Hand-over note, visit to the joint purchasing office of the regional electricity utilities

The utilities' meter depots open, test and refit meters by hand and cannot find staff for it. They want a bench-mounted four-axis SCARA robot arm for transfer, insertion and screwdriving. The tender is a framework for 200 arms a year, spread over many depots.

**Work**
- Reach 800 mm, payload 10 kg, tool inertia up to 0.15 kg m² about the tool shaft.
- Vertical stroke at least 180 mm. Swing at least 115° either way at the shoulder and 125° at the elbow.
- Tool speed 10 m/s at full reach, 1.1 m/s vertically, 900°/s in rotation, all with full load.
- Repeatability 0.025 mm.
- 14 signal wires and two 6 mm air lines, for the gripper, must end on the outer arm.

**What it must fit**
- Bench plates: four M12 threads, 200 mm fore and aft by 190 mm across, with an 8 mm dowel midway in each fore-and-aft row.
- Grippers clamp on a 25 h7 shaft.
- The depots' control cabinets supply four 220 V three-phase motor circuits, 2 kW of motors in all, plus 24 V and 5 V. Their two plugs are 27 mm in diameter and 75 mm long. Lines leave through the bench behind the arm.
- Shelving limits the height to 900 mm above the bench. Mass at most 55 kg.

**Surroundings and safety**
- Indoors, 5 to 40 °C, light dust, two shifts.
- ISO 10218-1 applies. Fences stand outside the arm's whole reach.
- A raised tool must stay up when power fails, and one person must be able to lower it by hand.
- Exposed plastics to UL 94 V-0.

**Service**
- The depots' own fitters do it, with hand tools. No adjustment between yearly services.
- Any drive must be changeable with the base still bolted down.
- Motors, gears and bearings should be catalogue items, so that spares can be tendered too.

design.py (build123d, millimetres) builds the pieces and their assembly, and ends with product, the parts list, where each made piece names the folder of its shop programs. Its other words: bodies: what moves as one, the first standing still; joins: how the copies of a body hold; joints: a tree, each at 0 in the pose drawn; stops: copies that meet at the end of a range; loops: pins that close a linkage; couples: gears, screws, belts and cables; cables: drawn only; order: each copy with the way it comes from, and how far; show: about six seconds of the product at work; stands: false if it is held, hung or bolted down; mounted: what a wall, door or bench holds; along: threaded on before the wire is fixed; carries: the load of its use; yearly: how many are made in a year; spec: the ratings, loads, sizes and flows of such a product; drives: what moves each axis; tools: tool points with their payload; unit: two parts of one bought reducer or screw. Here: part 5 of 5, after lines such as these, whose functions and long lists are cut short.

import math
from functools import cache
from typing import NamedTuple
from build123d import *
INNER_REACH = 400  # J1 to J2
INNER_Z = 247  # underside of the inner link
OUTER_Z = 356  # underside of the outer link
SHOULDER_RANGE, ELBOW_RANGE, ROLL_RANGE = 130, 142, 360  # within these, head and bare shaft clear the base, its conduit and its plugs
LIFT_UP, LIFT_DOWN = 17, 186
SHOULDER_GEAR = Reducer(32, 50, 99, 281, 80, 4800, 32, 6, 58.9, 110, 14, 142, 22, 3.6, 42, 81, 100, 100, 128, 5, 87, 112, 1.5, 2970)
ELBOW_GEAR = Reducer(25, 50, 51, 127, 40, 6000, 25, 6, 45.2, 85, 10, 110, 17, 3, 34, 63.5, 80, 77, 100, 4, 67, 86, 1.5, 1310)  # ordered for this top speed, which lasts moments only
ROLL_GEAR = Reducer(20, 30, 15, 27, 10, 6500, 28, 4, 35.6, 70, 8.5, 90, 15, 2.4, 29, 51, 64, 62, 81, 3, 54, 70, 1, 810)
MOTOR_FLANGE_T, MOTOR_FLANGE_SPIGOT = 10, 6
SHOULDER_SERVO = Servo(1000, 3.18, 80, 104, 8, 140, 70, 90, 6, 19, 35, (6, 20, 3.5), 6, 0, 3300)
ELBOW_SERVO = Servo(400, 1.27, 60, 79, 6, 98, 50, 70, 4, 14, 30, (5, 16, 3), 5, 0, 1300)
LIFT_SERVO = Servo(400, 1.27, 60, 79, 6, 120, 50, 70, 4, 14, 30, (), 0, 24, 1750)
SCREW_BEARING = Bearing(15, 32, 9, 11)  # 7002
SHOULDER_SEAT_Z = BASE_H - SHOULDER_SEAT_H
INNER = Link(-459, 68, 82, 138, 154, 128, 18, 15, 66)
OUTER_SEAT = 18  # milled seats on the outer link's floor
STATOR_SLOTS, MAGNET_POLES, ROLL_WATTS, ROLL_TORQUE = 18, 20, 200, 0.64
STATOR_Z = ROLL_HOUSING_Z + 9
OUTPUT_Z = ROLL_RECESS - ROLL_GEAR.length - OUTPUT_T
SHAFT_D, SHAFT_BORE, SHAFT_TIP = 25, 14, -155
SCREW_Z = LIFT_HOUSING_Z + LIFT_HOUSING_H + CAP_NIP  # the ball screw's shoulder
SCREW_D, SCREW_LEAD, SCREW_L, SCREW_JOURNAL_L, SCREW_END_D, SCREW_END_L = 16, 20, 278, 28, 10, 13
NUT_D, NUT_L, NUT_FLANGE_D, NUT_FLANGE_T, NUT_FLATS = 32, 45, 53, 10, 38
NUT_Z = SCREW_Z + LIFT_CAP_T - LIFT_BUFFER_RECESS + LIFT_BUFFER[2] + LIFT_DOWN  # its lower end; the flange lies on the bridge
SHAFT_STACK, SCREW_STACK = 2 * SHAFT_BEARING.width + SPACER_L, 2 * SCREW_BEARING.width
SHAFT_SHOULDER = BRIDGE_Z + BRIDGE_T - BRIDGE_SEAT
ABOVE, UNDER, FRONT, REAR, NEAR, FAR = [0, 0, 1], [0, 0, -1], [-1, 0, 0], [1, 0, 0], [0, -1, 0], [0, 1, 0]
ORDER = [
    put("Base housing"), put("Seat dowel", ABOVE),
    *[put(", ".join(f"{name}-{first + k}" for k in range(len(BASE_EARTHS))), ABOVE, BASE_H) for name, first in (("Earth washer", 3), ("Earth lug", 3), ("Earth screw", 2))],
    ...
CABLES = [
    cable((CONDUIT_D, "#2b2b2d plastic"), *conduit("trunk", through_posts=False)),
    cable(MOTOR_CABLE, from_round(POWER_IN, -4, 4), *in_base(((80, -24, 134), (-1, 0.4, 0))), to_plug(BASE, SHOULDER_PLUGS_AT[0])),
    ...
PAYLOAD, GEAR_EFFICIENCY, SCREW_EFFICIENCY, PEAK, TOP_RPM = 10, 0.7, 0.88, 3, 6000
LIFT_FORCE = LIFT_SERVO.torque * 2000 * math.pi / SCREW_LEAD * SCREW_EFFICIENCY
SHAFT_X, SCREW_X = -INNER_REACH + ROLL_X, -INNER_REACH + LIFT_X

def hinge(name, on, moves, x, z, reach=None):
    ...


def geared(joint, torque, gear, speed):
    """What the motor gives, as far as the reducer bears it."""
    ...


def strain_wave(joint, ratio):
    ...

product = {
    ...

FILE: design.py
    # The ranges of shoulder and elbow are the controller's: their posts meet the pads just beyond. It uses 200 mm of the lift.
    "joints": [
        hinge("shoulder", "base", "inner arm", 0, INNER_Z - SHOULDER_GEAR.ring_w / 2, SHOULDER_RANGE),
        hinge("elbow", "inner arm", "outer arm", -INNER_REACH, INNER_Z + INNER.height + ELBOW_GEAR.ring_w / 2, ELBOW_RANGE),
        hinge("roll", "outer arm", "roll output", SHAFT_X, OUTER_Z - ROLL_GEAR.ring_w / 2, ROLL_RANGE),
        {"name": "lift", "type": "slide", "on": "roll output", "moves": "shaft", "at": [SHAFT_X, 0, OUTER_Z + OUTPUT_Z], "axis": ABOVE, "range": [-LIFT_DOWN, LIFT_UP]},
        hinge("swivel", "shaft", "carriage", SHAFT_X, OUTER_Z + SHAFT_SHOULDER + SHAFT_STACK / 2),
        hinge("shoulder rotor", "base", "shoulder rotor", 0, SHOULDER_SEAT_Z - MOTOR_FLANGE_T),
        hinge("elbow rotor", "outer arm", "elbow rotor", -INNER_REACH, OUTER_Z + OUTER_SEAT + MOTOR_FLANGE_T),
        hinge("roll rotor", "outer arm", "roll rotor", SHAFT_X, OUTER_Z + STATOR_Z),
        hinge("lift screw", "outer arm", "lift screw", SCREW_X, OUTER_Z + SCREW_Z - SCREW_BEARING.width),
    ],
    "loops": [{"between": ["lift screw", "carriage"], "at": [SCREW_X, 0, OUTER_Z + NUT_Z + NUT_L / 2], "axis": REAR, "type": "slot", "along": ABOVE}],
    "couples": [
        strain_wave("Shoulder", -SHOULDER_GEAR.ratio), strain_wave("Elbow", ELBOW_GEAR.ratio), strain_wave("Roll", -ROLL_GEAR.ratio),
        {"follows": "lift screw", "drive": "lift", "ratio": -360 / SCREW_LEAD, "between": ["Ball screw-1", "Ball nut-1"], "unit": True},
    ],
    "stops": [
        {"joint": "lift", "at": -LIFT_DOWN, "between": ["Bridge-1", "Shaft buffer-1"]}, {"joint": "lift", "at": -LIFT_DOWN, "between": ["Ball nut-1", "Lift buffer-1"]},
        {"joint": "lift", "at": LIFT_UP, "between": ["Stop collar-1", "Collar buffer-1"]},
    ],
    "drives": [
        geared("Shoulder", SHOULDER_SERVO.torque, SHOULDER_GEAR, 450),
        geared("Elbow", ELBOW_SERVO.torque, ELBOW_GEAR, 720),
        {"joint": "lift", "by": ["Lift stator-1", "Lift rotor-1"], "rated": int(LIFT_FORCE), "peak": int(PEAK * LIFT_FORCE), "speed": 1300, "brake": True},
        geared("Roll", ROLL_TORQUE, ROLL_GEAR, 1000),
    ],
    "tools": [{"on": "Spline shaft-1", "at": [SHAFT_X, 0, OUTER_Z + SHAFT_TIP], "payload_kg": PAYLOAD}],
    "carries": [{"on": ["Spline shaft-1"], "newtons": round(9.81 * PAYLOAD)}],
    "cables": CABLES,
    "order": ORDER,
    "show": [
        {"move": {"shoulder": 35, "elbow": 60, "roll": -95}, "seconds": 1},
        {"move": {"lift": -170}, "seconds": 0.6},
        {"move": {"lift": 0}, "seconds": 0.6},
        {"move": {"shoulder": -45, "elbow": -55, "roll": 280}, "seconds": 1.6},
        {"move": {"lift": -170}, "seconds": 0.6},
        {"move": {"lift": 0}, "seconds": 0.6},
        {"move": {"shoulder": 0, "elbow": 0, "roll": 0}, "seconds": 1},
    ],
    "stands": False,
    "mounted": ["Base housing-1"],
    "spec": {"grams": 46000, "volts": 220, "watts": SHOULDER_SERVO.watts + ELBOW_SERVO.watts + LIFT_SERVO.watts + ROLL_WATTS},
}
